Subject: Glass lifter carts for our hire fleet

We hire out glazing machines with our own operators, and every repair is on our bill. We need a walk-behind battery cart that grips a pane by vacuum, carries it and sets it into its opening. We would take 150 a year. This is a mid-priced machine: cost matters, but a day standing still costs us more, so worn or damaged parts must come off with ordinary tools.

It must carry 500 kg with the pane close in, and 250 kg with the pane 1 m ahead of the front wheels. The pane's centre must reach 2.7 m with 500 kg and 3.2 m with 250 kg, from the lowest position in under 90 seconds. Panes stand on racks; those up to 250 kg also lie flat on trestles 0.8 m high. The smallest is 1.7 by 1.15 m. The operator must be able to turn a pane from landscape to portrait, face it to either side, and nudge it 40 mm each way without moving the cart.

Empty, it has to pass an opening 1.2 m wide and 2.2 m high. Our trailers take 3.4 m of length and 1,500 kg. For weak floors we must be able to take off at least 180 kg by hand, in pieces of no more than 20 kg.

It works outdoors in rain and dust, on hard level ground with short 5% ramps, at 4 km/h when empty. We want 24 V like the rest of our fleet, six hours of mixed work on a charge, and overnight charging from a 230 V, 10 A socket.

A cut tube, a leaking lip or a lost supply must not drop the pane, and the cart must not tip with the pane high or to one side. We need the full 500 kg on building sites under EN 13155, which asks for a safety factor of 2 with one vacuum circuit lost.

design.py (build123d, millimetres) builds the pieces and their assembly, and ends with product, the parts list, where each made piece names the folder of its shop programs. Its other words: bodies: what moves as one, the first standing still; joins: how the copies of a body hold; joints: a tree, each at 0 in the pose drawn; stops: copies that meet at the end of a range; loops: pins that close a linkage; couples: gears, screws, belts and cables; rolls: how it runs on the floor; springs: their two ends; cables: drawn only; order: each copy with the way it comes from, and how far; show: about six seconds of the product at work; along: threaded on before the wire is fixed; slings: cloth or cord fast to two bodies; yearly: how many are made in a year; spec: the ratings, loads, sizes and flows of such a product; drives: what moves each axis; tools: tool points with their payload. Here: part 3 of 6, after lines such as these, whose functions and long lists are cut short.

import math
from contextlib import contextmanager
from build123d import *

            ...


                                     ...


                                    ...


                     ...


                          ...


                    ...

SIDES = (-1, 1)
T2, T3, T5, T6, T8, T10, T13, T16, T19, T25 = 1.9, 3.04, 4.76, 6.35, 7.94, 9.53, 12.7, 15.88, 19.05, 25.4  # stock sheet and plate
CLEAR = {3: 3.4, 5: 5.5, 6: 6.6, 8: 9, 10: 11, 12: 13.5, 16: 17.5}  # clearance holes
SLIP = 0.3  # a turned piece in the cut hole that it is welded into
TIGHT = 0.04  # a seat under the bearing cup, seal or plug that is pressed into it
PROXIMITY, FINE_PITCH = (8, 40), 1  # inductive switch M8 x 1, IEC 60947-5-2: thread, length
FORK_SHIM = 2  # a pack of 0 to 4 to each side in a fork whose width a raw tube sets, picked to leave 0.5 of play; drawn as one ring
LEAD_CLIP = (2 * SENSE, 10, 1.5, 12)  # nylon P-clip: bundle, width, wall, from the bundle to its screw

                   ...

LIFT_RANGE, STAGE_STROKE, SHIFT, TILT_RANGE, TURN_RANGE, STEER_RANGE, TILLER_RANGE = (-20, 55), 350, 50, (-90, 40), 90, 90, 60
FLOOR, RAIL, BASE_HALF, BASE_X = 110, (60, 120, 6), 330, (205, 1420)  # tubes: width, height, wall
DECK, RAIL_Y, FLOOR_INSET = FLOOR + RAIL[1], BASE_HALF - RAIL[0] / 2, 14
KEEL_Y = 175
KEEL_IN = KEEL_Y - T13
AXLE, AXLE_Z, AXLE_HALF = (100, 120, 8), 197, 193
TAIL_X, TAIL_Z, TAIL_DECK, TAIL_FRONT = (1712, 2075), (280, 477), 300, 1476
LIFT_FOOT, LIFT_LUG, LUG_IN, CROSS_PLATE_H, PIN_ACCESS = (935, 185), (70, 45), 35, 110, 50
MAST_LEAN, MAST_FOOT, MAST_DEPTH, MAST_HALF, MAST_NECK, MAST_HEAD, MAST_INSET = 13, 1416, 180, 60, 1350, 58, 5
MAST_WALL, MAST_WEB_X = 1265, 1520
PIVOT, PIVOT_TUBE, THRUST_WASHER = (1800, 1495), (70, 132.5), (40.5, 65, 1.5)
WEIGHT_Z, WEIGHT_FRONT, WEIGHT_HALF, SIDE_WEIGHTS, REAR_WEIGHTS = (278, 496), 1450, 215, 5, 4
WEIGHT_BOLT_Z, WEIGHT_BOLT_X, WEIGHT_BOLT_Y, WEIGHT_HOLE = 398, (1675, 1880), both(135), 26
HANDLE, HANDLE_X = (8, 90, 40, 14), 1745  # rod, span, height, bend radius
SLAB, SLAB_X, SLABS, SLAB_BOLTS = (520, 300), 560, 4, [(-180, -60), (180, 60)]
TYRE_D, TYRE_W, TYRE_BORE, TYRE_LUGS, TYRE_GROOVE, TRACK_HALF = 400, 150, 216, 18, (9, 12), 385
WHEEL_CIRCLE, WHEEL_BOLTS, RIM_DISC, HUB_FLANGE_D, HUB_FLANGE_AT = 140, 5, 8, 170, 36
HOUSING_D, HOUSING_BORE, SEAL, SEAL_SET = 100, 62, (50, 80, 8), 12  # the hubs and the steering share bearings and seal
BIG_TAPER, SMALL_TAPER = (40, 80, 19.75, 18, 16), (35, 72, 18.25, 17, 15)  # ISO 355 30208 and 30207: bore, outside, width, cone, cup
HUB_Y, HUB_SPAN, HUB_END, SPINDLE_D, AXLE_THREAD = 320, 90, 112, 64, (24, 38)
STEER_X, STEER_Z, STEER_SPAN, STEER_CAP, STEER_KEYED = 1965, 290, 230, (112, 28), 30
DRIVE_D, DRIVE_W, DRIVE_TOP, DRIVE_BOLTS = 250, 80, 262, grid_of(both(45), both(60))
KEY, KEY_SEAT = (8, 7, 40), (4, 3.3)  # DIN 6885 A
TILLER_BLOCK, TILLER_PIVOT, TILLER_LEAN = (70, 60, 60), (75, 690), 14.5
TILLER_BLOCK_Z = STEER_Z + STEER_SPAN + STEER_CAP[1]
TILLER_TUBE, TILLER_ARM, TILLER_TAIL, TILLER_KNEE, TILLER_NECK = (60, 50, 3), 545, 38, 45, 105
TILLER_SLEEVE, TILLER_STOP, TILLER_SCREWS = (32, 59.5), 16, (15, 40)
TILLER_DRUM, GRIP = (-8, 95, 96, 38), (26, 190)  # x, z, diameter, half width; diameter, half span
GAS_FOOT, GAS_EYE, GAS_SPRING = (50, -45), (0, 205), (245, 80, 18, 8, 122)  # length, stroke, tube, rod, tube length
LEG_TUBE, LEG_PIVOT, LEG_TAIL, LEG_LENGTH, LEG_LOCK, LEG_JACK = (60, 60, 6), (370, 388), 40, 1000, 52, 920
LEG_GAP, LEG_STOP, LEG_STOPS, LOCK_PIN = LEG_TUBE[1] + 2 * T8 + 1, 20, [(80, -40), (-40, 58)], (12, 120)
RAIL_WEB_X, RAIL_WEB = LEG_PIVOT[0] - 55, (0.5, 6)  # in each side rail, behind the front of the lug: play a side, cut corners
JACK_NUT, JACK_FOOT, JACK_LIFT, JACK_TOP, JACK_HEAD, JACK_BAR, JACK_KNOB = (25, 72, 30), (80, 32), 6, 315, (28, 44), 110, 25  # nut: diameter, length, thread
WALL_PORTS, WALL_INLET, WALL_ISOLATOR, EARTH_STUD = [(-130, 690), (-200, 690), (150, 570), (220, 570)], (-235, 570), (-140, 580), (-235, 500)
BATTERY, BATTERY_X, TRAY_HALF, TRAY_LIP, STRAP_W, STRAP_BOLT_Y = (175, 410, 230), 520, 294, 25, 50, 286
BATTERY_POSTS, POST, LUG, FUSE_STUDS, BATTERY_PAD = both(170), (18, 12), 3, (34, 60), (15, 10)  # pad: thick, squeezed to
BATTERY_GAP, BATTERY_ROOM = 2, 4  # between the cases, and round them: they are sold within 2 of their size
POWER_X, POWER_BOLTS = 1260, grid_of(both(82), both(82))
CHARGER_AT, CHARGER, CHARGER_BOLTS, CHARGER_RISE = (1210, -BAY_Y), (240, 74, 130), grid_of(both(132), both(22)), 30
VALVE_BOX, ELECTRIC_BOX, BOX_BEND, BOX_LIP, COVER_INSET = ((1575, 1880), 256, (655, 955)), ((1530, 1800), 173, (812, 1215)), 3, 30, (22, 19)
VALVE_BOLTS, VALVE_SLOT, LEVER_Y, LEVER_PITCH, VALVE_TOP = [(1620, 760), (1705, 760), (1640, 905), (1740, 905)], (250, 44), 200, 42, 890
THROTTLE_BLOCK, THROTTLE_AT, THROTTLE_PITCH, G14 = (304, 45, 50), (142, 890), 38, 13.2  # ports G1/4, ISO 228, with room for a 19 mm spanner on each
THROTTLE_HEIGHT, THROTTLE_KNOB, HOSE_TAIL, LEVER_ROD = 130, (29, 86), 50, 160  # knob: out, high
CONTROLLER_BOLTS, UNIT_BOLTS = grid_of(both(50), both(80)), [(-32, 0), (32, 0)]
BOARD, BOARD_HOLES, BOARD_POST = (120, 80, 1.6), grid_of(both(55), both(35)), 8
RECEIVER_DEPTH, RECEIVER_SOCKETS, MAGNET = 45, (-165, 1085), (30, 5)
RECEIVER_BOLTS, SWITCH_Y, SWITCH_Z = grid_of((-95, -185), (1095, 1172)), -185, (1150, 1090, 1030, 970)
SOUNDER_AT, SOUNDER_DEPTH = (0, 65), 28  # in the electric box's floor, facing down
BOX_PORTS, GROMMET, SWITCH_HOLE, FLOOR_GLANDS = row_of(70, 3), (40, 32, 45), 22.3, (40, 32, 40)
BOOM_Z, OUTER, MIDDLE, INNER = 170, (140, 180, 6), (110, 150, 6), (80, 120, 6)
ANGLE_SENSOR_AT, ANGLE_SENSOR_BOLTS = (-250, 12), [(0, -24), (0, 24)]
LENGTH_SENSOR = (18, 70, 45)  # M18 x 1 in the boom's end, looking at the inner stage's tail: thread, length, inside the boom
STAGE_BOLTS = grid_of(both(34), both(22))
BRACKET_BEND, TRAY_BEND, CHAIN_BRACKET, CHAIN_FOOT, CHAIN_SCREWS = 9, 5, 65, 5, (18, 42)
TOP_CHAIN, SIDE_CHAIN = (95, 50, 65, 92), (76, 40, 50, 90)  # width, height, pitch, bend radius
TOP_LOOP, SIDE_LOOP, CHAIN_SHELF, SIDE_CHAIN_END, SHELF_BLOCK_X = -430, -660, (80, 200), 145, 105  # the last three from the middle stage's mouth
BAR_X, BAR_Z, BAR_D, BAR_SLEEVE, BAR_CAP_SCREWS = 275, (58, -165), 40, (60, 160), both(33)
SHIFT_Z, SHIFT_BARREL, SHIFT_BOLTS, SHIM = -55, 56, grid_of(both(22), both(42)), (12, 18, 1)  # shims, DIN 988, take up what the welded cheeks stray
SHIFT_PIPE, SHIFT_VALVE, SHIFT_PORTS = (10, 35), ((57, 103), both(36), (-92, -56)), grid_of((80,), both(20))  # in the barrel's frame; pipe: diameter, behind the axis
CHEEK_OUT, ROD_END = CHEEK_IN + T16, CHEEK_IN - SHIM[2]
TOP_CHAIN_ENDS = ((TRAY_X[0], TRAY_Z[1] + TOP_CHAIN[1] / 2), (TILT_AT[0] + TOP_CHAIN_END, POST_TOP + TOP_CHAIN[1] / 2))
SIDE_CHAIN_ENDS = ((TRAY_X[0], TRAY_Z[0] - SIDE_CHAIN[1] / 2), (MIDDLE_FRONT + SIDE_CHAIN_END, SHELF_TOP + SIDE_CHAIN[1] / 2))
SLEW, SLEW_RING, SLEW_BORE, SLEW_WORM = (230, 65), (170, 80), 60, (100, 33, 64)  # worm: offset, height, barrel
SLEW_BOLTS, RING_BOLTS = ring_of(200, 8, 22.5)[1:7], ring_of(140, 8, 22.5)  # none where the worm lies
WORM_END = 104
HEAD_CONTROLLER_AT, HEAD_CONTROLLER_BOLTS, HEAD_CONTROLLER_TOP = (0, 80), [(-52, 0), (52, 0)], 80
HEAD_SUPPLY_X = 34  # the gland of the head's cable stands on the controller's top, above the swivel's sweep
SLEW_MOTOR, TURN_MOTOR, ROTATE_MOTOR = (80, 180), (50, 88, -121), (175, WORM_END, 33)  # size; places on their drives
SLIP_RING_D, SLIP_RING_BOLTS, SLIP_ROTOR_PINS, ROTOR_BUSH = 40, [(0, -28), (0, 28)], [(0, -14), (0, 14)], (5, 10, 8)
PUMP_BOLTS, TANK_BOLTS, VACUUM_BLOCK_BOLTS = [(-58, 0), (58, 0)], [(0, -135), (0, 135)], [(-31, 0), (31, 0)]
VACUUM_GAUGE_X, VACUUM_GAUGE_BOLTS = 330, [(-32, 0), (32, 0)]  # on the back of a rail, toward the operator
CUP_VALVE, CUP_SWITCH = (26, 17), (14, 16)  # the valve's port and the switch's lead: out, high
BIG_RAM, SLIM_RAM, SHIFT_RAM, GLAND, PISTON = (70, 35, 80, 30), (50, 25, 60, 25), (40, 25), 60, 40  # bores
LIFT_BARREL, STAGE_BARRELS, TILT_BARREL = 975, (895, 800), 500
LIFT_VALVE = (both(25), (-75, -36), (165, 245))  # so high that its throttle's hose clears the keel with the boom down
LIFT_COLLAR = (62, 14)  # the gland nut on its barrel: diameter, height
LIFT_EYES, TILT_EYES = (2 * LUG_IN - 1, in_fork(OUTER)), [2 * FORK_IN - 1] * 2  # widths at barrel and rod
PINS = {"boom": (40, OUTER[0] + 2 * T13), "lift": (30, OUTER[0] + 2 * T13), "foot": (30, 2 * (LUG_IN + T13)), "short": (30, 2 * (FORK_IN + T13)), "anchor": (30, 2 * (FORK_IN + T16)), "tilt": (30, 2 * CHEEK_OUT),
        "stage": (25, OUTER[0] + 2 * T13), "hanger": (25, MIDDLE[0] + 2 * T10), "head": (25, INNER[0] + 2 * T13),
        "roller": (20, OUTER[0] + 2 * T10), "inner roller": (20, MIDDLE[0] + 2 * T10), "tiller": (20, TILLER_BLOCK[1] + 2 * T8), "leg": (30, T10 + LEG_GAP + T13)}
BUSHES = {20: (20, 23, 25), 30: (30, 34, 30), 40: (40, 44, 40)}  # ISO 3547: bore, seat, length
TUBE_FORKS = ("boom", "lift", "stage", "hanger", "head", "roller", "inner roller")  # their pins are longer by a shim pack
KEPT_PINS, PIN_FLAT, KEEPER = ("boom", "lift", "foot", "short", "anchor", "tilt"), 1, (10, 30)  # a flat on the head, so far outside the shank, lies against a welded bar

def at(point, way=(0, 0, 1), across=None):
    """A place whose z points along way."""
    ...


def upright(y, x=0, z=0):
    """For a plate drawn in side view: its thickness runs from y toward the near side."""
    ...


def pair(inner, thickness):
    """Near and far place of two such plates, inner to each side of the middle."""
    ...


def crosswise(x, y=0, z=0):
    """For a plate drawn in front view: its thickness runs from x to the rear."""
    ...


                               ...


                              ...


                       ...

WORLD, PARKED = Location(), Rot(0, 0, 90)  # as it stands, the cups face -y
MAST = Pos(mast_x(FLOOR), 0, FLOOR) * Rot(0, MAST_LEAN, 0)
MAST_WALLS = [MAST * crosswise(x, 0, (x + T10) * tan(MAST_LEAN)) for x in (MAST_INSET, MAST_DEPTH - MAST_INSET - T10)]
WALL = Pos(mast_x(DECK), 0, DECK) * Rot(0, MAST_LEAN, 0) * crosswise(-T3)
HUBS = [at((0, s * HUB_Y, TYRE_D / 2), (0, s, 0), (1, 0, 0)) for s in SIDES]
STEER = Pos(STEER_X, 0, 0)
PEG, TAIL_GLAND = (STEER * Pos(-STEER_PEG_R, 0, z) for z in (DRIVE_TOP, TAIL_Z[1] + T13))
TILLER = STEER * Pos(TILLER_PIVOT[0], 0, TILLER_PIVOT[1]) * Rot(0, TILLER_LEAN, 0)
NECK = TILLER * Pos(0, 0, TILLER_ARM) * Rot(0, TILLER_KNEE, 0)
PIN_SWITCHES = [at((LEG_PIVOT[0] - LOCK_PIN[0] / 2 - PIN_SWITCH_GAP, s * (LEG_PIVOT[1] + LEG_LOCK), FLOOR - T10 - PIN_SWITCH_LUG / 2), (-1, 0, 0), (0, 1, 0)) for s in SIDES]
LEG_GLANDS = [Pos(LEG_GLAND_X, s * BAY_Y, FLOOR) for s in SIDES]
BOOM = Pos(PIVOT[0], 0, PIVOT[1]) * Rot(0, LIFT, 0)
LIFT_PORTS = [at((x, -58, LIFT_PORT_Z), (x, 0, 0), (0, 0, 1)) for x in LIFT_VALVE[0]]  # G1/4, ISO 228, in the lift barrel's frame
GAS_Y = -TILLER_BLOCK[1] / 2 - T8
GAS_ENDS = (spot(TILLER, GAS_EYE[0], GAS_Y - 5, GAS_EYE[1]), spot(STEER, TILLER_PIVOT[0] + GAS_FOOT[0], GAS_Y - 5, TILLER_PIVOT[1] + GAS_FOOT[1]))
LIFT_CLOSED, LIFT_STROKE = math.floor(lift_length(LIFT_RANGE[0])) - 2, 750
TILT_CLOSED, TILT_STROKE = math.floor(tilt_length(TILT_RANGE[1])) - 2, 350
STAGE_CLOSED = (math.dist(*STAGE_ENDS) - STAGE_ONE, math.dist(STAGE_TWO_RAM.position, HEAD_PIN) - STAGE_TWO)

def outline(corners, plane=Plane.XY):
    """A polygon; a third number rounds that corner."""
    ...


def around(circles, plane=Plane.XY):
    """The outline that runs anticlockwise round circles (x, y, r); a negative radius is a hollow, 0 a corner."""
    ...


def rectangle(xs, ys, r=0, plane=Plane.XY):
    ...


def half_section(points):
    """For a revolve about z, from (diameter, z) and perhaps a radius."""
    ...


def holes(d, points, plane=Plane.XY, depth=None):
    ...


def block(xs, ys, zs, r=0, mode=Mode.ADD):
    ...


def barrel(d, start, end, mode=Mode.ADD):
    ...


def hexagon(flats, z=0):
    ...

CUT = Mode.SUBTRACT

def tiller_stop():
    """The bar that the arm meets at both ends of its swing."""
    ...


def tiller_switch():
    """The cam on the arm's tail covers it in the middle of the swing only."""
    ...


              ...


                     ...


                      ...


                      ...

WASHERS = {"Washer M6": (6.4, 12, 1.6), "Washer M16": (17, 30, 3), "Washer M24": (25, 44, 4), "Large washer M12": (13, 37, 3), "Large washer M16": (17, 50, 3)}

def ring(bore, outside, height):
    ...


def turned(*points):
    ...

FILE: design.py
def make_edge_trim():
    """Lines the slot of the valve box's floor."""
    def slot(o, zs, mode=Mode.ADD): block(both(VALVE_SLOT[0] / 2 + o), both(VALVE_SLOT[1] / 2 + o, LEVER_Y - MAST_HALF), zs, 10 + o, mode)
    with BuildPart() as p:
        slot(0, (-T3, 0))
        for zs in ((0, 1.5), (-T3 - 1.5, -T3)):
            slot(3, zs)
        slot(-1.5, (-10, 10), CUT)
    return p.part


def make_grommet():
    hole, bore, flange = GROMMET
    return turned((bore, -3), (flange - 3, -3), (flange, 0), (hole, 0), (hole, T3), (flange, T3), (flange - 3, T3 + 3), (bore, T3 + 3))


def make_shaft_seal():
    """As it sits: free, its rubber rim is 0.3 larger and its lip 1 smaller, DIN 3760."""
    bore, outside, width = SEAL
    return turned((bore + 3, 0), (outside, 0), (outside, width), (outside - 5, width), (outside - 5, 2), (bore + 8, 2), (bore + 8, width - 1), (bore, width - 1), (bore, width - 3))


def raceway(bearing, z): return bearing[1] - 15 + 2 * z * tan(14)


def bearing_cup(bearing):
    _, outside, _, _, width = bearing
    return turned((raceway(bearing, 0) + 0.08, 0), (outside, 0, 1.5), (outside, width), (raceway(bearing, width) + 0.08, width))


def bearing_cone(bearing):
    """The inner ring with its rollers and cage."""
    bore, _, total, width, cup = bearing
    return turned((bore, total - width), (bore + 10, total - width), (bore + 10, 4), (raceway(bearing, 4), 4), (raceway(bearing, cup), cup), (bore + 18, cup + 1), (bore + 18, total), (bore, total, 1.5))


def make_key():
    with BuildPart() as p:
        with BuildSketch():
            SlotOverall(KEY[2], KEY[0])
        extrude(amount=KEY[1])
    return p.part


def make_ball_knob():
    with BuildPart() as p:
        with Locations((0, 0, 10)):
            Sphere(JACK_KNOB / 2)
        split(bisect_by=Plane.XY)
        barrel(8, (0, 0, 0), (0, 0, 14.5), CUT)
    return p.part


def make_standoff():
    with BuildPart() as p:
        extrude(hexagon(5.5), amount=BOARD_POST)
        barrel(3, (0, 0, 0), (0, 0, -6))
        barrel(3, (0, 0, BOARD_POST), (0, 0, 2), CUT)
    return p.part


def tube_plug(tube, depth):
    size, _, wall = tube  # its ribs are drawn as a plain stem
    with BuildPart() as p:
        block(both(size / 2), both(size / 2), (0, 5), 2 * wall)
        chamfer(p.edges().group_by(Axis.Z)[-1], 2)
        block(both((size + TIGHT) / 2 - wall), both((size + TIGHT) / 2 - wall), (-depth, 0), wall)
        block(both(size / 2 - wall - 2), both(size / 2 - wall - 2), (-depth, 0), mode=CUT)
    return p.part


def make_lead_plug():
    with BuildPart() as p:
        add(tube_plug(LEG_TUBE, 17))
        holes(10, [(0, 0)])
    return p.part


def make_jack_foot():
    d, height = JACK_FOOT
    return turned((0, 0), (d, 0), (d, 7), (34, height - 12), (28, height), (16, height), (16, JACK_TOP - JACK_LIFT), (0, JACK_TOP - JACK_LIFT))


# ---------------------------------------------------------------- bought units: wheels, tiller
def tyre_body(under):
    half, d = TYRE_W / 2, TYRE_D - 2 * under
    side = [(TYRE_BORE, half - 16), (TYRE_BORE + 26, half - 16), (TYRE_BORE + 44, half - 3, 8), (TYRE_D - 96, half, 20), (d - 7, half - 2 - under * 0.6, 15 - under / 2), (d, 24, 60)]
    with BuildPart() as p:
        revolve(half_section(side + [(d, -z, *r) for d, z, *r in side[::-1]]), Axis.Z)
    return p.part


def make_tyre():
    """A solid lift truck tyre: chevron lugs that stand staggered from side to side."""
    width, depth = TYRE_GROOVE
    with BuildPart() as p:
        add(tyre_body(0))
        for s in SIDES:
            course = [(-30, -4), (6, 40), (10, TYRE_W / 2 + 2)]
            groove = outline([(x - width / 2 - z / 22, s * z) for x, z in course] + [(x + width / 2 + z / 22, s * z) for x, z in course[::-1]], Plane.YZ.offset(TYRE_D / 2 - 42))
            with PolarLocations(0, TYRE_LUGS, 90 * (1 + s) / TYRE_LUGS):
                add(extrude(groove, amount=45, dir=(1, 0, 0), mode=Mode.PRIVATE), mode=CUT)
        add(tyre_body(depth))
    return p.part


def make_rim():
    """z = 0 is the middle of the tyre."""
    half, seat = TYRE_W / 2 - 16, HUB_FLANGE_AT + T13 + HUB_Y - TRACK_HALF
    lip = [(TYRE_BORE, half), (TYRE_BORE + 24, half), (TYRE_BORE + 28, half + 8), (TYRE_BORE + 18, half + 10), (TYRE_BORE - 2, half + 6, 4), (TYRE_BORE - 12, half - 4, 4)]
    with BuildPart() as p:
        revolve(half_section([*lip, (TYRE_BORE - 12, seat + RIM_DISC, 12), (HOUSING_D + 1, seat + RIM_DISC), (HOUSING_D + 1, seat), (TYRE_BORE - 12, seat), *[(d, -z, *r) for d, z, *r in lip[::-1]]]), Axis.Z)
        holes(CLEAR[12], ring_of(WHEEL_CIRCLE, WHEEL_BOLTS))
    return p.part


def make_drive_case():
    """Fork, motor and gear case; z = 0 is the wheel's axis."""
    top, inside = DRIVE_TOP - DRIVE_D / 2, DRIVE_W / 2 + 4
    with BuildPart() as p:
        block(both(62), both(inside + 32), (top - 9, top), 10)
        for start, depth in ((-inside, 32), (inside + 50, 50)):
            extrude(around([(0, 0, 70), (62, top - 25, 8), (-62, top - 25, 8)], Plane.XZ.offset(-start)), amount=depth)
            block(both(62), (start - depth, start), (top - 30, top - 4))
        barrel(120, (0, -165, 0), (0, inside, 0))
        barrel(104, (0, -190, 0), (0, -165, 0))  # brake
        barrel(56, (15, inside, 88), (15, inside + 54, 88))
        block(both(25), (-150, -95), (50, 78), 4)  # terminals
        holes(12, DRIVE_BOLTS, Plane.XY.offset(top), 22)
    return p.part


def make_gear_cover():
    with BuildPart() as p:
        revolve(half_section([(0, 0), (112, 0), (112, 4), (108, 6), (0, 6)]), Axis.Z)
        holes(8, ring_of(94, 6), Plane.XY.offset(6), 2)
    return p.part


def make_drive_wheel():
    half = DRIVE_W / 2
    side = [(120.1, half), (180, half), (184, half - 3), (192, half), (DRIVE_D, half, 10)]
    return turned(*side, *[(d, -z, *r) for d, z, *r in side[::-1]])


def make_tiller_head():
    """z = 0 is the end of the neck."""
    (width, depth, wall), (x, z, d, half) = TILLER_TUBE, TILLER_DRUM
    with BuildPart() as p:
        extrude(around([(x, z, d / 2), (-width / 2 - 8, 8, 8), (width / 2, 8, 8)], Plane.XZ), amount=half, both=True)
        fillet(p.edges().filter_by(lambda e: abs(e.center().Y) > half - 1), 5)
        block(both(width / 2 - wall - 0.2), both(depth / 2 - wall - 0.2), (-55, 0), 4)
        holes(8, [(0, -back) for back in TILLER_SCREWS], Plane.YZ.offset(width / 2 - wall), 20)
        for s in SIDES:
            with BuildLine(mode=Mode.PRIVATE) as grip:
                FilletPolyline((x, s * (half - 5), z), (x, s * GRIP[1], z), (x, s * (GRIP[1] - 15), 24), (x, s * (half - 5), 24), radius=28)
            with BuildSketch(Plane((x, s * (half - 5), z), z_dir=(0, s, 0))):
                Circle(GRIP[0] / 2)
            sweep(path=grip.wire())
    return p.part


def make_speed_wheel():
    return turned((GRIP[0] + 0.4, 0), (TILLER_DRUM[2] - 12, 0), (TILLER_DRUM[2] - 12, 8), (TILLER_DRUM[2] - 20, 12), (48, 8), (44, 16), (GRIP[0] + 0.4, 16))


def make_belly_button():
    _, _, d, half = TILLER_DRUM
    with BuildPart() as p:
        revolve(half_section([(d, -half), (d + 26, -half, 6), (d + 26, half, 6), (d, half)]), Axis.Z, 130)
    return p.part


# ---------------------------------------------------------------- bought units: cylinders
def eye(pin, width, d=None):
    """Its pin lies along x, through the origin."""
    with BuildPart() as p:
        barrel(d or 2 * pin, (-width / 2, 0, 0), (width / 2, 0, 0))
    return p.part


def eye_bore(pin):
    """The eyes that swing are bushed; those of the telescope do not turn."""
    return BUSHES[pin][1] if pin == BIG_RAM[3] else pin + 0.1


def cylinder_tube(ram, length, stroke, start):
    bore, rod_d, tube, _ = ram
    end = length - GLAND
    return half_section([(0, start), (tube - 10, start), (tube, start + 5), (tube, length - 3), (tube - 6, length), (rod_d + 0.1, length), (rod_d + 0.1, end), (bore, end),
                         (bore, end - PISTON - stroke), (0, end - PISTON - stroke)])


def eye_barrel(ram, length, stroke, width, valve, neck=0):
    """From its eye along z; valve: where the holding valve with both ports sits; neck: keeps the tube out of a narrow fork."""
    _, _, tube, pin = ram
    with BuildPart() as p:
        revolve(cylinder_tube(ram, length, stroke, pin * 0.7 + neck), Axis.Z)
        barrel(1.6 * pin, (0, 0, 0), (0, 0, pin + neck))
        add(eye(pin, width))
        block(*valve, 3)
        holes(eye_bore(pin), [(0, 0)], Plane.YZ)
    return p.part


def piston_rod(ram, closed, length, stroke, width):
    """From its eye along -z."""
    bore, rod_d, _, pin = ram
    foot = length - GLAND - PISTON - stroke - closed
    with BuildPart() as p:
        revolve(half_section([(0, foot), (bore - 0.1, foot), (bore - 0.1, foot + PISTON), (rod_d, foot + PISTON), (rod_d, 0), (0, 0)]), Axis.Z)
        add(eye(pin, width))
        holes(eye_bore(pin), [(0, 0)], Plane.YZ)
    return p.part


def make_lift_rod(): return piston_rod(BIG_RAM, LIFT_CLOSED, LIFT_BARREL, LIFT_STROKE, LIFT_EYES[1])

def make_tilt_barrel(): return eye_barrel(BIG_RAM, TILT_BARREL, TILT_STROKE, TILT_EYES[0], (both(25), (-72, -36), (200, 290)))
def make_tilt_rod(): return piston_rod(BIG_RAM, TILT_CLOSED, TILT_BARREL, TILT_STROKE, TILT_EYES[1])
def make_first_stage_barrel(): return eye_barrel(SLIM_RAM, STAGE_BARRELS[0], STAGE_STROKE, in_fork(MIDDLE), ((-54, -27), both(14), (50, 110)))
def make_first_stage_rod(): return piston_rod(SLIM_RAM, STAGE_CLOSED[0], STAGE_BARRELS[0], STAGE_STROKE, in_fork(OUTER))
def make_second_stage_rod(): return piston_rod(SLIM_RAM, STAGE_CLOSED[1], STAGE_BARRELS[1], STAGE_STROKE, in_fork(INNER))


def make_lift_barrel():
    with BuildPart() as p:
        add(eye_barrel(BIG_RAM, LIFT_BARREL, LIFT_STROKE, LIFT_EYES[0], LIFT_VALVE, 40))
        with Locations((0, 0, LIFT_BARREL)):
            add(ring(BIG_RAM[1] + 0.1, *LIFT_COLLAR))
        for port in LIFT_PORTS:
            holes(G14, [(0, 0)], Plane(port), 14)
    return p.part


def make_second_stage_barrel():
    length = STAGE_BARRELS[1]
    with BuildPart() as p:
        block(both(46), both(33), (length - 16, length), 6)
        holes(SLIM_RAM[1] + 0.1, [(0, 0)], Plane.XY.offset(length))
        holes(10, STAGE_BOLTS, Plane.XY.offset(length))
        revolve(cylinder_tube(SLIM_RAM, length, STAGE_STROKE, 0), Axis.Z)
        block((-54, -27), both(14), (length - 190, length - 130), 3)
    return p.part


def make_shift_barrel():
    """z = 0 is its middle; the flange bears on the near head plate. The holding valve stands outside the far one, behind the cheek: it feeds the far chamber through its neck, and the near one through the pipe."""
    (bore, rod_d), (pipe, behind), half, seat, end = SHIFT_RAM, SHIFT_PIPE, BAR_SLEEVE[1] / 2, INNER[0] / 2 + T13, SHIFT + 10
    (front, _), _, (face, inner) = SHIFT_VALVE
    with BuildPart() as p:
        block((-36, behind + pipe), both(54), (seat, seat + 12), 6)
        holes(CLEAR[8], SHIFT_BOLTS)
        barrel(SHIFT_BARREL, (0, 0, -half), (0, 0, half))
        block((0, front), both(18), (2 - half, inner))
        block(*SHIFT_VALVE, 3)
        barrel(pipe, (behind, 0, inner), (behind, 0, seat))
        holes(rod_d + 0.1, [(0, 0)])
        barrel(bore, (0, 0, -end), (0, 0, end), CUT)
        holes(G14, SHIFT_PORTS, Plane.XY.offset(face), 14)
        near, far = ((x, y, face) for x, y in SHIFT_PORTS)
        for oil_way in ([near, (*near[:2], inner - 14), (behind, 0, inner - 14), (behind, 0, end - 3), (0, 0, end - 3)], [far, (*far[:2], -end - 2), (0, 5, 5 - end)]):  # without the valve's cartridges
            for a, b in zip(oil_way, oil_way[1:]):
                barrel(5 if a[:2] == b[:2] else 4, a, b, CUT)
    return p.part


def make_shift_rod():
    bore, rod_d = SHIFT_RAM
    half = [(0, ROD_END - 25), (12, ROD_END - 25), (12, ROD_END), (rod_d, ROD_END), (rod_d, 10), (bore - 0.1, 10)]
    return turned(*half, *[(d, -z) for d, z in half[::-1]])


def gas_end():
    with BuildPart() as p:
        add(eye(8, 9.6))
        barrel(8, (0, 0, 0), (0, 0, 20))
        holes(8.1, [(0, 0)], Plane.YZ)
    return p.part


def make_gas_spring_tube():
    _, stroke, tube, rod_d, length = GAS_SPRING
    end = 20 + length
    with BuildPart() as p:
        add(gas_end())
        revolve(half_section([(0, 20), (tube, 20), (tube, end), (rod_d + 0.1, end), (rod_d + 0.1, end - 12), (15, end - 12), (15, end - 22 - stroke), (0, end - 22 - stroke)]), Axis.Z)
    return p.part


def make_gas_spring_rod():
    total, _, _, rod_d, length = GAS_SPRING
    piston = total - 8 - length
    with BuildPart() as p:
        add(gas_end())
        revolve(half_section([(0, 20), (rod_d, 20), (rod_d, piston), (14.9, piston), (14.9, piston + 10), (0, piston + 10)]), Axis.Z)
    return p.part


# ---------------------------------------------------------------- bought units: slewing drives
def make_slew_housing():
    (d, height), (x, z, worm) = SLEW, SLEW_WORM
    with BuildPart() as p:
        revolve(half_section([(SLEW_BORE, 0), (d, 0), (d, height - 2), (d - 4, height), (SLEW_BORE, height)]), Axis.Z)
        barrel(worm, (x, -WORM_END, z), (x, WORM_END, z))
        barrel(34, (x, -WORM_END - 12, z), (x, -WORM_END, z))
        revolve(half_section([(SLEW_BORE, 10), (SLEW_RING[0] - 20, 10), (SLEW_RING[0] - 20, 20), (SLEW_RING[0] + 6, 20), (SLEW_RING[0] + 6, 50), (SLEW_RING[0] + 0.1, 50),
                              (SLEW_RING[0] + 0.1, height), (SLEW_BORE, height)]), Axis.Z, mode=CUT)
        holes(CLEAR[12], SLEW_BOLTS)
    return p.part


def make_slew_ring():
    d, top = SLEW_RING
    with BuildPart() as p:
        revolve(half_section([(SLEW_BORE, 20.05), (d + 5.9, 20.05), (d + 5.9, 49.95), (d, 49.95), (d, top - 1), (d - 2, top), (SLEW_BORE, top)]), Axis.Z)
        holes(12, RING_BOLTS, Plane.XY.offset(top), 24)
    return p.part


def make_slew_motor():
    """From its flange along z."""
    d, length = SLEW_MOTOR
    with BuildPart() as p:
        revolve(half_section([(0, 0), (d, 0), (d, 18), (d - 10, 18), (d - 10, length - 45), (d, length - 45), (d, length - 8, 4), (36, length - 8), (36, length), (0, length)]), Axis.Z)
        with Locations((0, 0, (length - 27) / 2)):
            with PolarLocations(d / 2 - 4, 16):
                Box(7, 4, length - 63)
    return p.part


def make_turn_gearbox():
    """A column at the worm's end carries the motor above the shelf."""
    (x, z, worm), (foot, y, height), half = SLEW_WORM, TURN_MOTOR, SLEW_MOTOR[0] / 2
    with BuildPart() as p:
        extrude(around([(x, z, worm / 2), (x, height, worm / 2)], Plane.XZ.offset(-WORM_END)), amount=WORM_END - y - half)
        block((foot, x + worm / 2), (y - half + 8, y + half), (height - half, height + half), 8)
    return p.part


def make_rotation_gearbox():
    (x, z, worm), (motor, y, _) = SLEW_WORM, ROTATE_MOTOR
    with BuildPart() as p:
        extrude(rectangle((x - worm / 2 - 6, motor + 42), both(40, z), 8, Plane.XZ.offset(-y)), amount=-60)
        barrel(50, (x, y, z), (x, y + 68, z))
        barrel(44, (motor - 15, y + 30, z - 45), (motor - 15, y + 30, z + 45))
        holes(8, [(along, z + up) for along in (x - 26, motor + 30) for up in both(29)], Plane.XZ.offset(-y - 60), 3)
    return p.part


def make_slip_ring_stator():
    """z = 0 is the back of the swivel plate."""
    with BuildPart() as p:
        barrel(70, (0, 0, -5), (0, 0, 0))
        barrel(SLIP_RING_D, (0, 0, 0), (0, 0, 75))
        holes(20.1, [(0, 0)], Plane.XY.offset(75), 40)
        barrel(26, (0, 0, 35), (0, 0, 45), CUT)
        holes(CLEAR[5], SLIP_RING_BOLTS)
    return p.part


def make_slip_ring_rotor():
    """Two pins drive it through rubber bushes, so that the frame may run out of true."""
    face = T16 + SLEW_RING[1] - 1
    with BuildPart() as p:
        revolve(half_section([(0, 35.05), (25.9, 35.05), (25.9, 44.95), (20, 44.95), (20, face - 17), (38, face - 17), (38, face), (0, face)]), Axis.Z)
        posts(ROTOR_BUSH[0], SLIP_ROTOR_PINS, (face, face + 12))
    return p.part


# ---------------------------------------------------------------- bought units: supply, valves, controls, vacuum
def foot_plate(bolts, d, xs, ys, thickness):
    block(xs, ys, (0, thickness), 3)
    holes(CLEAR[d], bolts)


def posts(d, points, zs):
    for x, y in points:
        barrel(d, (x, y, zs[0]), (x, y, zs[1]))


def make_battery():
    width, length, height = BATTERY
    with BuildPart() as p:
        block(both(width / 2 - 2), both(length / 2 - 2), (0, height - 25), 6)
        chamfer(p.edges().group_by(Axis.Z)[0], 3)
        block(both(width / 2), both(length / 2), (height - 25, height), 6)
        posts(POST[0], [(0, y) for y in BATTERY_POSTS], (height, height + POST[1]))
        holes(8, [(0, y) for y in BATTERY_POSTS], Plane.XY.offset(height + POST[1]), 16)
    return p.part


def make_terminal_fuse():
    """Its bar is bolted to the plus post, and carries two cube fuses on studs."""
    with BuildPart() as p:
        foot_plate([(0, 0)], 8, (-11, 74), both(11), LUG)
        for x in FUSE_STUDS:
            block(both(10, x), both(10), (LUG, 15), 2)
        posts(8, [(x, 0) for x in FUSE_STUDS], (15, 30))
    return p.part


def make_power_unit():
    with BuildPart() as p:
        foot_plate(POWER_BOLTS, 8, both(95), both(95), 6)
        revolve(half_section([(0, 6), (175, 6), (175, 256, 12), (114, 256), (114, 500, 10), (0, 500)]), Axis.Z)  # tank below, motor above
        block(both(60), both(70), (256, 326), 5)
        barrel(52, (0, -80, 380), (0, -80, 460))  # starter solenoid
        barrel(30, (62, -35, 250), (62, -35, 280))  # filler
    return p.part


def make_charger():
    length, width, height = CHARGER
    with BuildPart() as p:
        foot_plate(CHARGER_BOLTS, 8, both(length / 2 + 22), both(width / 2), 6)
        block(both(length / 2), both(width / 2), (6, height), 4)
        with Locations(*[(x, 0, height) for x in row_of(16, 13)]):
            Box(9, width, 30, mode=CUT)
    return p.part


def make_valve_bank():
    """In the valve box's frame: five spools, each with a lever socket above and two solenoids toward the cover."""
    middle, y = box_middle(VALVE_BOX)[0], LEVER_Y - MAST_HALF
    with BuildPart() as p:
        block(both(130, middle), (T3, T3 + 6), (745, 920))
        holes(CLEAR[8], VALVE_BOLTS, Plane.XZ)
        block(both(112, middle), (T3 + 6, y + 30), (790, VALVE_TOP - 20))
        for x in row_of(LEVER_PITCH, 5, middle):
            block(both(16, x), both(20, y), (VALVE_TOP - 20, VALVE_TOP), 4)
            holes(8, [(x, y)], Plane.XY.offset(VALVE_TOP), 14)
            for z in (810, 850):
                barrel(36, (x, y + 30, z), (x, y + 90, z))
            for port in both(12, y):
                barrel(17, (x, port, 765), (x, port, 790))
    return p.part


def port_stud(): barrel(G14, (0, 0, -11), (0, 0, 0))


def make_throttle_valve():
    out, high = THROTTLE_KNOB
    with BuildPart() as p:
        port_stud()
        extrude(hexagon(19), amount=12)
        barrel(15, (0, 0, 12), (0, 0, THROTTLE_HEIGHT))
        block(both(11), both(10), both(14, high), 2)
        barrel(8, (11, 0, high), (out, 0, high))
        barrel(20, (out - 10, 0, high), (out, 0, high))
        extrude(hexagon(19, high + 18), amount=14)
    return p.part


def make_hose_tail():
    with BuildPart() as p:
        port_stud()
        extrude(hexagon(19), amount=9)
        barrel(14, (0, 0, 9), (0, 0, HOSE_TAIL))
        extrude(hexagon(17, 16), amount=13)
    return p.part


def make_cup_valve():
    with BuildPart() as p:
        port_stud()
        extrude(hexagon(17), amount=7)
        barrel(15, (0, 0, 7), (0, 0, 26))
        barrel(14, (0, 0, CUP_VALVE[1]), (CUP_VALVE[0], 0, CUP_VALVE[1]))
        block((-10, 12), both(3), (26, 32), 1)  # shut-off handle
        barrel(6, (0, 0, -11), (0, 0, CUP_VALVE[1] + 3), CUT)
        barrel(5, (0, 0, CUP_VALVE[1]), (CUP_VALVE[0], 0, CUP_VALVE[1]), CUT)
    return p.part


def make_cup_switch():
    """Low enough to pass under the post when the cup is pressed home."""
    out, high = CUP_SWITCH
    with BuildPart() as p:
        port_stud()
        extrude(hexagon(17), amount=7)
        barrel(16, (0, 0, 7), (0, 0, high + 7))
        barrel(6, (0, 0, high), (out, 0, high))
    return p.part


def make_traction_controller():
    with BuildPart() as p:
        foot_plate(CONTROLLER_BOLTS, 5, both(60), both(88), 5)
        block(both(58), both(70), (5, 50), 8)
        posts(14, [(x, -52) for x in row_of(22, 5)], (50, 60))
        block(both(25), (45, 62), (50, 62), 2)  # signal plug
    return p.part


def make_main_contactor():
    with BuildPart() as p:
        foot_plate(UNIT_BOLTS, 5, both(40), both(24), 5)
        barrel(46, (0, 0, 5), (0, 0, 42))
        block(both(24), both(24), (42, 60), 4)
        posts(8, [(x, 0) for x in both(13)], (60, 72))
    return p.part


def make_fuse_block():
    with BuildPart() as p:
        foot_plate(UNIT_BOLTS, 5, both(40), both(45), 5)
        block(both(24), both(45), (5, 28), 3)
        for y in row_of(14, 6):
            block(both(15), both(5, y), (28, 38), 1)
    return p.part


def make_terminal_block():
    with BuildPart() as p:
        foot_plate(UNIT_BOLTS, 5, both(40), both(17), 5)
        for x in row_of(6.2, 8):
            extrude(outline(mirrored([(10, 42), (10, 26), (17, 26), (17, 5)]), Plane.YZ.offset(x)), amount=2.9, both=True)
    return p.part


def make_head_controller():
    top = HEAD_CONTROLLER_TOP - 12
    with BuildPart() as p:
        foot_plate(HEAD_CONTROLLER_BOLTS, 5, both(60), both(21), 5)
        block(both(44), both(21), (5, top), 4)
        posts(14, [(x, 0) for x in row_of(16, 3)], (top, HEAD_CONTROLLER_TOP))  # glands
        posts(17, [(HEAD_SUPPLY_X, 0)], (top, HEAD_CONTROLLER_TOP))
    return p.part


def make_transmitter():
    """z = 0 is its back: a stop button, a pair of keys for each axis, and two release keys that work only together."""
    with BuildPart() as p:
        block(both(90), both(34), (0, 36), 12)
        fillet(p.edges().group_by(Axis.Z)[-1], 4)
        posts(12, grid_of(row_of(16, 8, 16), both(14)), (36, 39))
        posts(26, [(-68, 0)], (36, 50))
    return p.part


def make_angle_sensor():
    with BuildPart() as p:
        foot_plate(ANGLE_SENSOR_BOLTS, 5, both(18), both(31), 5)
        block(both(18), both(17), (5, 22), 3)
    return p.part


def make_length_sensor():
    """z = 0 is its window."""
    d, length, _ = LENGTH_SENSOR
    return turned((0, 0), (d, 0), (d, length - 10), (10, length - 8), (8, length), (0, length))


def make_pressure_sensor():
    with BuildPart() as p:
        port_stud()
        extrude(hexagon(22), amount=10)
        barrel(21, (0, 0, 10), (0, 0, 55))
    return p.part


def make_proximity_switch():
    """z = 0 is its sensing face."""
    d, length = PROXIMITY
    return turned((0, 0), (d, 0), (d, length - 6), (d - 1.5, length - 6), (d - 1.5, length), (0, length))


def make_isolator():
    """It goes in from behind its panel, whose back is z = 0."""
    with BuildPart() as p:
        barrel(52, (0, 0, -42), (0, 0, 0))
        barrel(22, (0, 0, 0), (0, 0, 16))
        block(both(9), both(4), (16, 42), 3)
        posts(10, [(0, y) for y in both(15)], (-60, -42))
    return p.part


def make_receiver():
    """Inside the electric box's front: x = 0 is the wall."""
    ys, zs = (both((max(v) - min(v)) / 2 + 10, sum(v) / 4) for v in zip(*RECEIVER_BOLTS))
    with BuildPart() as p:
        extrude(rectangle(ys, zs, 8, Plane.YZ), amount=RECEIVER_DEPTH)
        holes(5, RECEIVER_BOLTS, Plane.YZ, 10)
    return p.part


def panel_part(front, behind):
    """Held in one hole of a 3 mm panel by its nut; z = 0 is the panel's face."""
    return turned((0, -behind), (22, -behind), (22, 0), *front)


def make_stop_button(): return panel_part([(29.5, 0), (29.5, 11), (22, 11), (22, 24), (40, 26), (40, 39, 6), (0, 39)], 47)
def make_key_switch(): return panel_part([(30, 0), (30, 7), (26, 9), (16, 9), (16, 14), (0, 14)], 45)
def make_vacuum_switch(): return panel_part([(30, 0), (30, 10), (22, 12), (18, 28), (0, 28)], 45)
def make_charge_gauge(): return panel_part([(44, 0), (44, 8), (40, 10), (36, 10), (36, 8), (0, 8)], 35)
def make_charge_inlet(): return panel_part([(32, 0), (32, 4), (27, 4), (27, 20), (0, 20)], 25)
def make_sounder(): return panel_part([(30, 0), (30, 11), (28, 12), (10, 12), (10, 9), (0, 9)], SOUNDER_DEPTH)
def make_aerial(): return panel_part([(46, 0), (44, 14, 8), (0, 14)], 18)


def make_vacuum_pump():
    with BuildPart() as p:
        foot_plate(PUMP_BOLTS, 5, both(65), both(28), 5)
        barrel(52, (-48, 0, 30), (10, 0, 30))
        block((10, 50), both(28), (5, 66), 5)
        posts(8, [(30, y) for y in both(14)], (66, 76))
    return p.part


def make_vacuum_tank():
    with BuildPart() as p:
        foot_plate(TANK_BOLTS, 5, both(16), both(145), 5)
        with Locations(at((0, 0, 38), (0, 1, 0))):
            add(turned((0, -120), (68, -120, 20), (68, 120, 20), (0, 120)))
    return p.part


def make_vacuum_block():
    with BuildPart() as p:
        foot_plate(VACUUM_BLOCK_BOLTS, 5, both(37), both(28), 5)
        block(both(24), both(28), (5, 36), 2)
        barrel(24, (-11, 12, 36), (-11, 12, 68))  # filter
        block((2, 24), (-26, 0), (36, 66), 2)  # suck and release valve
        block((-24, -2), (-26, -4), (36, 72), 2)  # sensor, and buzzer with its own cell
        for z in (13, 26):  # the outlets, each with its self-closing valve
            barrel(12, (24, 18, z), (36, 18, z))
        barrel(12, (-8, 28, 17), (-8, 34, 17))
    return p.part


def make_vacuum_gauge():
    with BuildPart() as p:
        foot_plate(VACUUM_GAUGE_BOLTS, 6, both(42), both(18), 2)
        revolve(half_section([(0, 2), (40, 2), (40, 26), (36, 26), (36, 24), (0, 24)]), Axis.Z)
        barrel(10, (0, 15, 13), (0, 30, 13))
    return p.part


# ---------------------------------------------------------------- drag chains
def chain_pins(chain, start, loop, end):
    """The pins in side view, from the fixed end rearward, round the loop, and forward to the moving end."""
    pitch, radius = chain[2], math.copysign(chain[3], end[1] - start[1])
    with BuildLine() as course:
        Line(start, (loop, start[1]))
        ThreePointArc((loop, start[1]), (loop + abs(radius), start[1] + radius), (loop, start[1] + 2 * radius))
        Line((loop, start[1] + 2 * radius), end)
    wire = course.wire()
    links = round(wire.length / pitch)
    pins = [tuple(wire @ (k / links))[:2] for k in range(links + 1)]
    return pins if math.dist(pins[0], start) < 1 else pins[::-1]


def drag_chain(chain, start, loop, end, seats, closed=False):
    """Side plates, cross bars and both end brackets; seats: whether each bracket bears upward or downward; closed: lids in place of the outer bars."""
    width, height, _, _ = chain
    ends = [(x + CHAIN_BRACKET, z) for x, z in (start, end)]
    pins = chain_pins(chain, ends[0], loop, ends[1])
    links = [Pos((a[0] + b[0]) / 2, (a[1] + b[1]) / 2) * Rot(0, 0, math.degrees(math.atan2(b[1] - a[1], b[0] - a[0]))) for a, b in zip(pins, pins[1:])]
    span = math.dist(pins[0], pins[1])
    with BuildSketch(Plane.XZ) as plates:
        with Locations(*links):
            Rectangle(span - 8, height - 1)
        with Locations(*pins):
            Circle(height / 2 - 2)
        for x, z in (start, end):
            add(rectangle((x, x + CHAIN_BRACKET - 4), both(height / 2, z)))
    with BuildSketch(Plane.XZ) as bars:
        with Locations(*[link * Pos(0, z) for link in links for z in both(height / 2 - 3)]):
            Rectangle(span / 3, 5)
        if closed:
            with Locations(*[link * Pos(0, 3 - height / 2) for link in links]):
                Rectangle(span - 8, 5)
        for (x, z), s in zip((start, end), seats):
            add(rectangle((x, x + CHAIN_BRACKET - 10), both(CHAIN_FOOT / 2, z + s * (height - CHAIN_FOOT) / 2)))
    with BuildSketch(Plane.XZ) as seams:
        with Locations(*pins):
            Circle(height / 2 - 4)
            Circle(height / 5, mode=CUT)
    with BuildPart() as p:
        extrude(bars.sketch, amount=width / 2 - 4, both=True)
        for s in SIDES:
            extrude(Pos(0, s * width / 2) * plates.sketch, amount=8, dir=(0, -s, 0))
            extrude(Pos(0, s * width / 2) * seams.sketch, amount=1.5, dir=(0, -s, 0), mode=CUT)
        for (x, z), s in zip((start, end), seats):
            holes(CLEAR[5], [(x + along, 0) for along in CHAIN_SCREWS], Plane.XY.offset(z + s * height / 2), CHAIN_FOOT + 1)
    return p.part


def make_top_chain(): return drag_chain(TOP_CHAIN, TOP_CHAIN_ENDS[0], TOP_LOOP, TOP_CHAIN_ENDS[1], (-1, -1), closed=True)
def make_side_chain(): return drag_chain(SIDE_CHAIN, SIDE_CHAIN_ENDS[0], SIDE_LOOP, SIDE_CHAIN_ENDS[1], (1, -1))


# ---------------------------------------------------------------- where each copy sits, in the order of assembly
PLACES, BODIES, JOINS, STEPS = {}, {"chassis": []}, [], [[]]
FLIP, UP, LOCKED = Rot(180, 0, 0), (0, 0, 500), ", thread lock"


def enter(link, piece, place):
    PLACES.setdefault(piece, []).append(place)
    name = f"{piece}-{len(PLACES[piece])}"
    BODIES.setdefault(link, []).append(name)
    return name


def way_in(come, place=WORLD):
    """A length along the copy's own z, a move, or a list of moves from its place outward."""
    if isinstance(come, list):
        return {"path": [parked(move) for move in come]}
    move = Vector(come if isinstance(come, tuple) else way(place, z=come))
    return {"from": parked(move.normalized(), 5), "travel": round(move.length)}


def join(how, these, those):
    JOINS.extend([these[k % len(these)], those[k % len(those)], how] for k in range(max(len(these), len(those))))


def fit(link, piece, places, come=60, **joined):
    """Puts copies of a piece on a link; weld=, press= or glue= name what they are joined to, copy by copy."""
    names, steps = [], {}
    for place in places if isinstance(places, list) else [places]:
        names.append(enter(link, piece, place))
        entry = way_in(come, place)
        steps.setdefault(str(entry), {"put": [], **entry})["put"].append(names[-1])
    STEPS[-1].extend(steps.values())
    for how, others in joined.items():
        for those in others if isinstance(others, tuple) else [others]:
            join(how, names, those)
    return names


def unit(come, *parts):
    """Puts the parts (link, piece, place) of one bought unit."""
    names = [enter(*part) for part in parts]
    STEPS[-1].append({"put": names, **way_in(come, parts[0][2])})
    return names


@contextmanager
def aside(group, come):
    STEPS.append([])
    yield
    steps = STEPS.pop()
    STEPS[-1].extend([{"group": group, "steps": steps}, {"put": ["@" + group], **way_in(come)}])


def on(frame, points, z=0): return [frame * Pos(x, y, z) for x, y in points]
def within(frame, places): return [frame * place for place in places]
def outward(frame, y, points): return [frame * at((x, s * y, z), (0, s, 0), (1, 0, 0)) for x, z in points for s in SIDES]
def along_y(frame, x, z, y=0): return frame * at((x, y, z), (0, 1, 0), (1, 0, 0))


def screws(link, piece, places, washer=None):
    if washer:
        fit(link, washer, places, 10)
    return fit(link, piece, [place * Pos(0, 0, WASHERS[washer][2] if washer else 0) for place in places], int(piece.split("x")[-1].removesuffix(LOCKED)) + 5)


def bushes(link, piece, place, tube, length):
    """One in each end of a tube."""
    depth = int(piece.split("x")[-1])
    return fit(link, piece, [place * turn * Pos(0, 0, length / 2 - depth) for turn in (FLIP, WORLD)], depth + 5, press=tube)


def pin(link, name, middle, come=None):
    """The pin, with the washer and bolt that keep it; the head is toward +z of middle."""
    (d, fork), length, thread = PINS[name], pin_length(name), pin_thread(name)
    pins = fit(link, name.capitalize() + " pin", middle * Pos(0, 0, fork / 2), come or length + 1)
    if name in TUBE_FORKS:
        fit(link, f"Shim pack {d}", middle * FLIP * Pos(0, 0, fork / 2), 10)
    screws(link, {12: "Bolt M12x20", 16: "Bolt M16x25"}[thread] + LOCKED, [middle * FLIP * Pos(0, 0, length - fork / 2)], f"Large washer M{thread}")
    return pins


def shimmed_pin(link, name, middle, tube, come=way(BOOM, z=-70)):
    """A shim pack slides in to each side of what lies in the fork."""
    fit(link, f"Shim pack {PINS[name][0]}", [middle * turn * Pos(0, 0, tube[0] / 2 - FORK_SHIM) for turn in (FLIP, WORLD)], come)
    pin(link, name, middle)


def keeper(link, name, middle, plate):
    d, fork = PINS[name]
    fit(link, "Pin keeper" if link in ("chassis", "boom") else "Wrist keeper", middle * Pos(d / 2 + PIN_FLAT + SLIP, 0, fork / 2), 20, weld=plate)


def ram(name, ends, come, barrel_link, rod_link):
    place = aimed(*ends)
    return unit(come, (barrel_link, name + " barrel", place), (rod_link, name + " rod", place * Pos(0, 0, math.dist(*ends))))


def bushed_ram(name, ends, widths):
    links = [f"{name.lower()} {part}" for part in ("barrel", "rod")]
    for link, part, end, width in zip(links, ram(name, ends, 60, *links), ends, widths):
        bushes(link, "Bush 30x30", at(end, (0, 1, 0)), [part], width)


def taper_bearing(size, place, housing_link, shaft_link, housing):
    names = unit(30, (housing_link, f"Bearing cup {size}", place), (shaft_link, f"Bearing cone {size}", place))
    join("press", names[:1], housing)


def sealed_end(place, housing_link, shaft_link, housing):
    """The large bearing and the seal of a hub or of the steering head."""
    taper_bearing(30208, place * Pos(0, 0, BIG_TAPER[2]) * FLIP, housing_link, shaft_link, housing)
    fit(housing_link, "Shaft seal", place * Pos(0, 0, 1 - SEAL_SET + SEAL[2]) * FLIP, 15, press=housing)


def proximity_switch(link, place, plate, come=20, nut_comes=40):
    """Screwed through a plate until its face is flush, and locked."""
    fit(link, "Proximity switch", place, come)
    fit(link, "Switch nut", place * Pos(0, 0, plate), nut_comes)


def lead_clip(link, place):
    fit(link, "Lead clip", place, 20)
    screws(link, "Button screw M5x10", [place * Pos(0, 0, 2 * LEAD_CLIP[2])])


# The chassis is welded on its floor plate, MAG
floor = fit("chassis", "Floor plate", Pos(0, 0, FLOOR - T10))
with aside("mast", UP):
    near = fit("chassis", "Mast side", upright(T13 - MAST_HALF))
    walls = fit("chassis", "Mast wall", MAST_WALLS, (0, 50, 0), weld=near)
    fit("chassis", "Mast cap", MAST * Pos(0, 0, MAST_WALL - 10), (0, 120, 0), weld=(near, walls))
    mast = near + fit("chassis", "Mast side", upright(MAST_HALF), (0, 50, 0), weld=walls)
    pivot_tube = fit("chassis", "Pivot tube", along_y(WORLD, *PIVOT), 140, weld=mast)
join("weld", mast, floor)
keels = fit("chassis", "Keel", pair(KEEL_IN, T13), UP, weld=floor)
fit("chassis", "Mast web", [crosswise(MAST_WEB_X, s * (KEEL_IN + MAST_HALF) / 2) for s in SIDES], UP, weld=(keels, mast))
lugs = fit("chassis", "Lift lug", pair(LUG_IN, T13), UP, weld=floor)
keeper("chassis", "foot", along_y(WORLD, *LIFT_FOOT), lugs[1:])
for x in (-LIFT_LUG[0] - T13, LIFT_LUG[0]):
    fit("chassis", "Cross plate", crosswise(LIFT_FOOT[0] + x, 0, FLOOR), UP, weld=(keels, lugs))
fit("chassis", "Cross rail", Pos(BASE_X[0] + RAIL[0] / 2, 0, FLOOR + RAIL[1] / 2) * Rot(0, 0, 90), UP, weld=(floor, keels))
stubs = fit("chassis", "Rail stub", [at((x - end * RAIL[0] / 2, s * KEEL_Y, FLOOR + RAIL[1] / 2), (0, 0, -end * s), (0, s, 0)) for x, end in zip(BASE_X, SIDES) for s in SIDES], UP, weld=keels)
rails = []
for side, s in zip(("left", "right"), SIDES):
    with aside(side + " rail", UP):  # its web lies against the outer wall, and is welded all round through the open mitre
        rails += fit("chassis", "Side rail", Pos(sum(BASE_X) / 2, s * RAIL_Y, FLOOR + RAIL[1] / 2) * Rot(0, 0, 90 - 90 * s))
        fit("chassis", "Rail web", crosswise(RAIL_WEB_X, s * (RAIL_Y + RAIL_WEB[0]), FLOOR + RAIL[1] / 2), -130, weld=rails[-1:])
join("weld", rails, floor)
join("weld", rails, stubs)
beam = fit("chassis", "Axle beam", Pos(0, 0, AXLE_Z) * Rot(0, 0, 90), (-100, 0, 0), weld=keels)
axle_ends = fit("chassis", "Axle end", within(Pos(0, 0, AXLE_Z), pair(AXLE_HALF, T19)), (-120, 0, 0), weld=beam)
fit("chassis", "Spindle", HUBS, 30, weld=axle_ends)
skirt = fit("chassis", "Tail skirt", crosswise(TAIL_X[0] - T13), (420, 0, 0), weld=keels)
deck = fit("chassis", "Tail deck", STEER * Pos(0, 0, TAIL_DECK), (420, 0, 0), weld=(keels, skirt))
tail_end = fit("chassis", "Tail end", crosswise(TAIL_X[1]), weld=keels)
SIDE_PEGS, REAR_PEGS = outward(WORLD, KEEL_Y, [(x, WEIGHT_BOLT_Z) for x in WEIGHT_BOLT_X]), [crosswise(TAIL_X[1] + T13, y, WEIGHT_BOLT_Z) for y in WEIGHT_BOLT_Y]
fit("chassis", "Side peg", SIDE_PEGS, 30, weld=keels)
fit("chassis", "Rear peg", REAR_PEGS, 30, weld=tail_end)
tail_top = fit("chassis", "Tail top", Pos(0, 0, TAIL_Z[1]), (650, 0, 0), weld=(keels, tail_end, mast))
steering_head = fit("chassis", "Steering head", STEER * Pos(0, 0, STEER_Z), 250, weld=(deck, tail_top))
leg_stops = fit("chassis", "Leg stop", [Pos(LEG_PIVOT[0] + x, s * (LEG_PIVOT[1] + y), FLOOR) for x, y in LEG_STOPS for s in SIDES], 150, weld=floor)
fit("chassis", "Leg lug", [Pos(0, 0, FLOOR + LEG_GAP + T13) * FLIP, Pos(0, 0, FLOOR + LEG_GAP)], (0, 0, 80), weld=(rails, leg_stops))
fit("chassis", "Switch lug", PIN_SWITCHES, (0, 0, -30), weld=floor)
wall = fit("chassis", "Hood wall", WALL, (-100, 0, 100), weld=mast)
bushes("chassis", "Bush 40x40", along_y(WORLD, *PIVOT), pivot_tube, PIVOT_TUBE[1])

# Front wheels
for side, place in zip(("left", "right"), HUBS):
    link = side + " wheel"
    with aside(side + " hub", way(place, z=150)):
        hub = fit(link, "Hub", place)
        fit(link, "Hub flange", place * Pos(0, 0, HUB_FLANGE_AT), 90, weld=hub)
        sealed_end(place, link, "chassis", hub)
    taper_bearing(30207, place * Pos(0, 0, HUB_SPAN - SMALL_TAPER[2]), link, "chassis", hub)
    fit("chassis", "Hub washer", place * Pos(0, 0, HUB_SPAN))
    fit("chassis", "Lock nut M24", place * Pos(0, 0, HUB_SPAN + T5))
    fit(link, "Hub cap", place * Pos(0, 0, HUB_END), 30, press=hub)
    unit(200, *[(link, piece, place * Pos(0, 0, TRACK_HALF - HUB_Y)) for piece in ("Rim", "Tyre")])
    screws(link, "Bolt M12x20" + LOCKED, on(place, ring_of(WHEEL_CIRCLE, WHEEL_BOLTS), HUB_FLANGE_AT + T13 + RIM_DISC))

# Steering, drive wheel and tiller
COLUMN, DRIVE = STEER * Pos(0, 0, STEER_Z), STEER * Pos(0, 0, DRIVE_D / 2)
sealed_end(COLUMN, "chassis", "steering", steering_head)
with aside("steering column", (0, 0, -400)):
    flange = fit("steering", "Steering flange", STEER * Pos(0, 0, DRIVE_TOP))
    fit("steering", "Steering shaft", COLUMN, weld=flange)
    peg = fit("steering", "Steering peg", PEG, weld=flange)
    fit("steering", "Lead bung", PEG, -60, press=peg)
    unit(-60, ("steering", "Drive case", DRIVE), ("steering", "Gear cover", along_y(DRIVE, 0, 0, DRIVE_W / 2 + 54)), ("drive wheel", "Drive wheel", along_y(DRIVE, 0, 0)))
    screws("steering", "Bolt M12x30" + LOCKED, on(STEER, DRIVE_BOLTS, DRIVE_TOP + T13))
taper_bearing(30207, COLUMN * Pos(0, 0, STEER_SPAN - SMALL_TAPER[2]), "chassis", "steering", steering_head)
fit("steering", "Steering cap", COLUMN * Pos(0, 0, STEER_SPAN), 130)
fit("chassis", "Motor gland", TAIL_GLAND, 15)
fit("steering", "Key", STEER * at((STEER_KEYED / 2 - KEY_SEAT[0], 0, TILLER_BLOCK_Z + TILLER_BLOCK[2] / 2), (1, 0, 0), (0, 0, 1)), 20)

with aside("tiller foot", (0, 0, 120)):
    tiller_block = fit("steering", "Tiller block", STEER * Pos(0, 0, TILLER_BLOCK_Z))
    cheeks = fit("steering", "Tiller cheek", within(STEER, pair(TILLER_BLOCK[1] / 2, T8)), (0, 0, 80), weld=tiller_block)
    fit("steering", "Tiller stop", along_y(STEER, *tiller_stop(), 2 - PINS["tiller"][1] / 2), 90, weld=cheeks)
fit("steering", "Washer M24", STEER * Pos(0, 0, TILLER_BLOCK_Z + TILLER_BLOCK[2]))
fit("steering", "Lock nut M24", STEER * Pos(0, 0, TILLER_BLOCK_Z + TILLER_BLOCK[2] + 4))
TUBE_UP, HANDLE_FRAME = at((0, 0, 0), (0, 1, 0), (0, 0, 1)), NECK * Pos(0, 0, TILLER_NECK)
DRUM = HANDLE_FRAME * Pos(TILLER_DRUM[0], 0, TILLER_DRUM[1])
with aside("tiller", way(TILLER, z=100)):
    arm = fit("tiller", "Tiller arm", TILLER * TUBE_UP)
    fit("tiller", "Tiller neck", NECK * TUBE_UP, way(NECK, z=60), weld=arm)
    sleeve = fit("tiller", "Tiller sleeve", TILLER * TUBE_UP, 70, weld=arm)
    fit("tiller", "Spring lug", TILLER * upright(-TILLER_TUBE[1] / 2, 0, GAS_EYE[1]), weld=arm)
    fit("tiller", "Tiller cam", TILLER * upright(TILLER_TUBE[1] / 2 + T3), -20, weld=arm)
    bushes("tiller", "Bush 20x25", TILLER * TUBE_UP, sleeve, TILLER_SLEEVE[1])
    unit(70, ("tiller", "Tiller head", HANDLE_FRAME), ("tiller", "Belly button", along_y(DRUM, 0, 0) * Rot(0, 0, -125)), *[("tiller", "Speed wheel", place) for place in outward(DRUM, TILLER_DRUM[3], [(0, 0)])])
    screws("tiller", "Bolt M8x20", [HANDLE_FRAME * crosswise(TILLER_TUBE[0] / 2, 0, -back) for back in TILLER_SCREWS])
pin("steering", "tiller", along_y(STEER, *TILLER_PIVOT))
TILLER_SWITCH = along_y(STEER, *tiller_switch(), TILLER_BLOCK[1] / 2)
proximity_switch("steering", TILLER_SWITCH, T8)
unit((0, -40, 0), ("gas tube", "Gas spring tube", aimed(*GAS_ENDS)), ("gas rod", "Gas spring rod", aimed(*GAS_ENDS[::-1])))
fit("tiller", "Shoulder screw", TILLER * upright(-TILLER_TUBE[1] / 2 - T13, *GAS_EYE), 25)
fit("steering", "Shoulder screw", upright(GAS_Y, *GAS_ENDS[1][::2]), 25)

# Ballast and counterweights, before anything goes on the mast
for k in range(SLABS):
    fit("chassis", "Ballast slab", Pos(SLAB_X, 0, FLOOR + k * T25), UP)
screws("chassis", "Bolt M16x140", on(Pos(SLAB_X, 0, FLOOR), SLAB_BOLTS, SLABS * T25), "Washer M16")
under = [place * FLIP for place in on(Pos(SLAB_X, 0, FLOOR), SLAB_BOLTS, -T10)]
fit("chassis", "Washer M16", under, 35)
fit("chassis", "Lock nut M16", [place * Pos(0, 0, 3) for place in under], 35)
for side, s in zip(("left", "right"), SIDES):
    for k in range(SIDE_WEIGHTS):
        y = s * (KEEL_Y + (k + 0.5) * T16)
        with aside(f"{side} weight {k + 1}", (0, s * 100, 0)):
            fit("chassis", "Weight handle", Pos(HANDLE_X, y, WEIGHT_Z[1]), weld=fit("chassis", "Side weight", upright(y + T16 / 2)))
for k in range(REAR_WEIGHTS):
    x = TAIL_X[1] + T13 + k * T16
    with aside(f"rear weight {k + 1}", (100, 0, 0)):
        fit("chassis", "Weight handle", Pos(x + T16 / 2, 0, WEIGHT_Z[1]) * Rot(0, 0, 90), weld=fit("chassis", "Rear weight", crosswise(x)))
STACK_FACES = [peg * Pos(0, 0, plates * T16) for pegs, plates in ((SIDE_PEGS, SIDE_WEIGHTS), (REAR_PEGS, REAR_WEIGHTS)) for peg in pegs]
fit("chassis", "Peg cap", STACK_FACES, 20)
screws("chassis", "Cap screw M12x35", [face * Pos(0, 0, T8) for face in STACK_FACES])

# Under the hood
POWER, CHARGING, BATTERIES = Pos(POWER_X, 0, FLOOR), Pos(*CHARGER_AT, FLOOR + CHARGER_RISE), [Pos(x, 0, DECK + T3) for x in both((BATTERY[0] + BATTERY_GAP) / 2, BATTERY_X)]
POSTS = [battery * Pos(0, y, BATTERY[2] + POST[1]) for battery in BATTERIES for y in BATTERY_POSTS]  # minus, link, plus, link
POSTS[3] *= Rot(0, 0, 180)
EARTH = WALL * Pos(EARTH_STUD[0], slope(EARTH_STUD[1]), T3) * FLIP
fit("chassis", "Power unit", POWER, UP)
fit("chassis", "Twin gland", LEG_GLANDS, 15)
fit("chassis", "Long spacer", on(CHARGING, CHARGER_BOLTS, -CHARGER_RISE), UP)
fit("chassis", "Charger", CHARGING, UP)
screws("chassis", "Bolt M8x16", on(POWER, POWER_BOLTS, 6))
screws("chassis", "Bolt M8x45", on(CHARGING, CHARGER_BOLTS, 6))
fit("chassis", "Battery tray", Pos(BATTERY_X, 0, DECK), UP)
for place in BATTERIES:
    fit("chassis", "Battery", place, UP)
with aside("battery clamp", UP):
    strap = fit("chassis", "Battery strap", Pos(BATTERY_X, 0, DECK + T3))
    fit("chassis", "Battery pad", Pos(BATTERY_X, 0, DECK + T3 + BATTERY[2] + BATTERY_PAD[1] - BATTERY_PAD[0]), -250, glue=strap)
screws("chassis", "Cap screw M6x16" + LOCKED, [Pos(BATTERY_X, y, DECK + 2 * T3) for y in both(STRAP_BOLT_Y)])
fit("chassis", "Battery lug", POSTS[:2] + POSTS[3:], 20)
fit("chassis", "Terminal fuse", POSTS[2], 20)
screws("chassis", "Bolt M8x16", [post * Pos(0, 0, LUG) for post in POSTS])
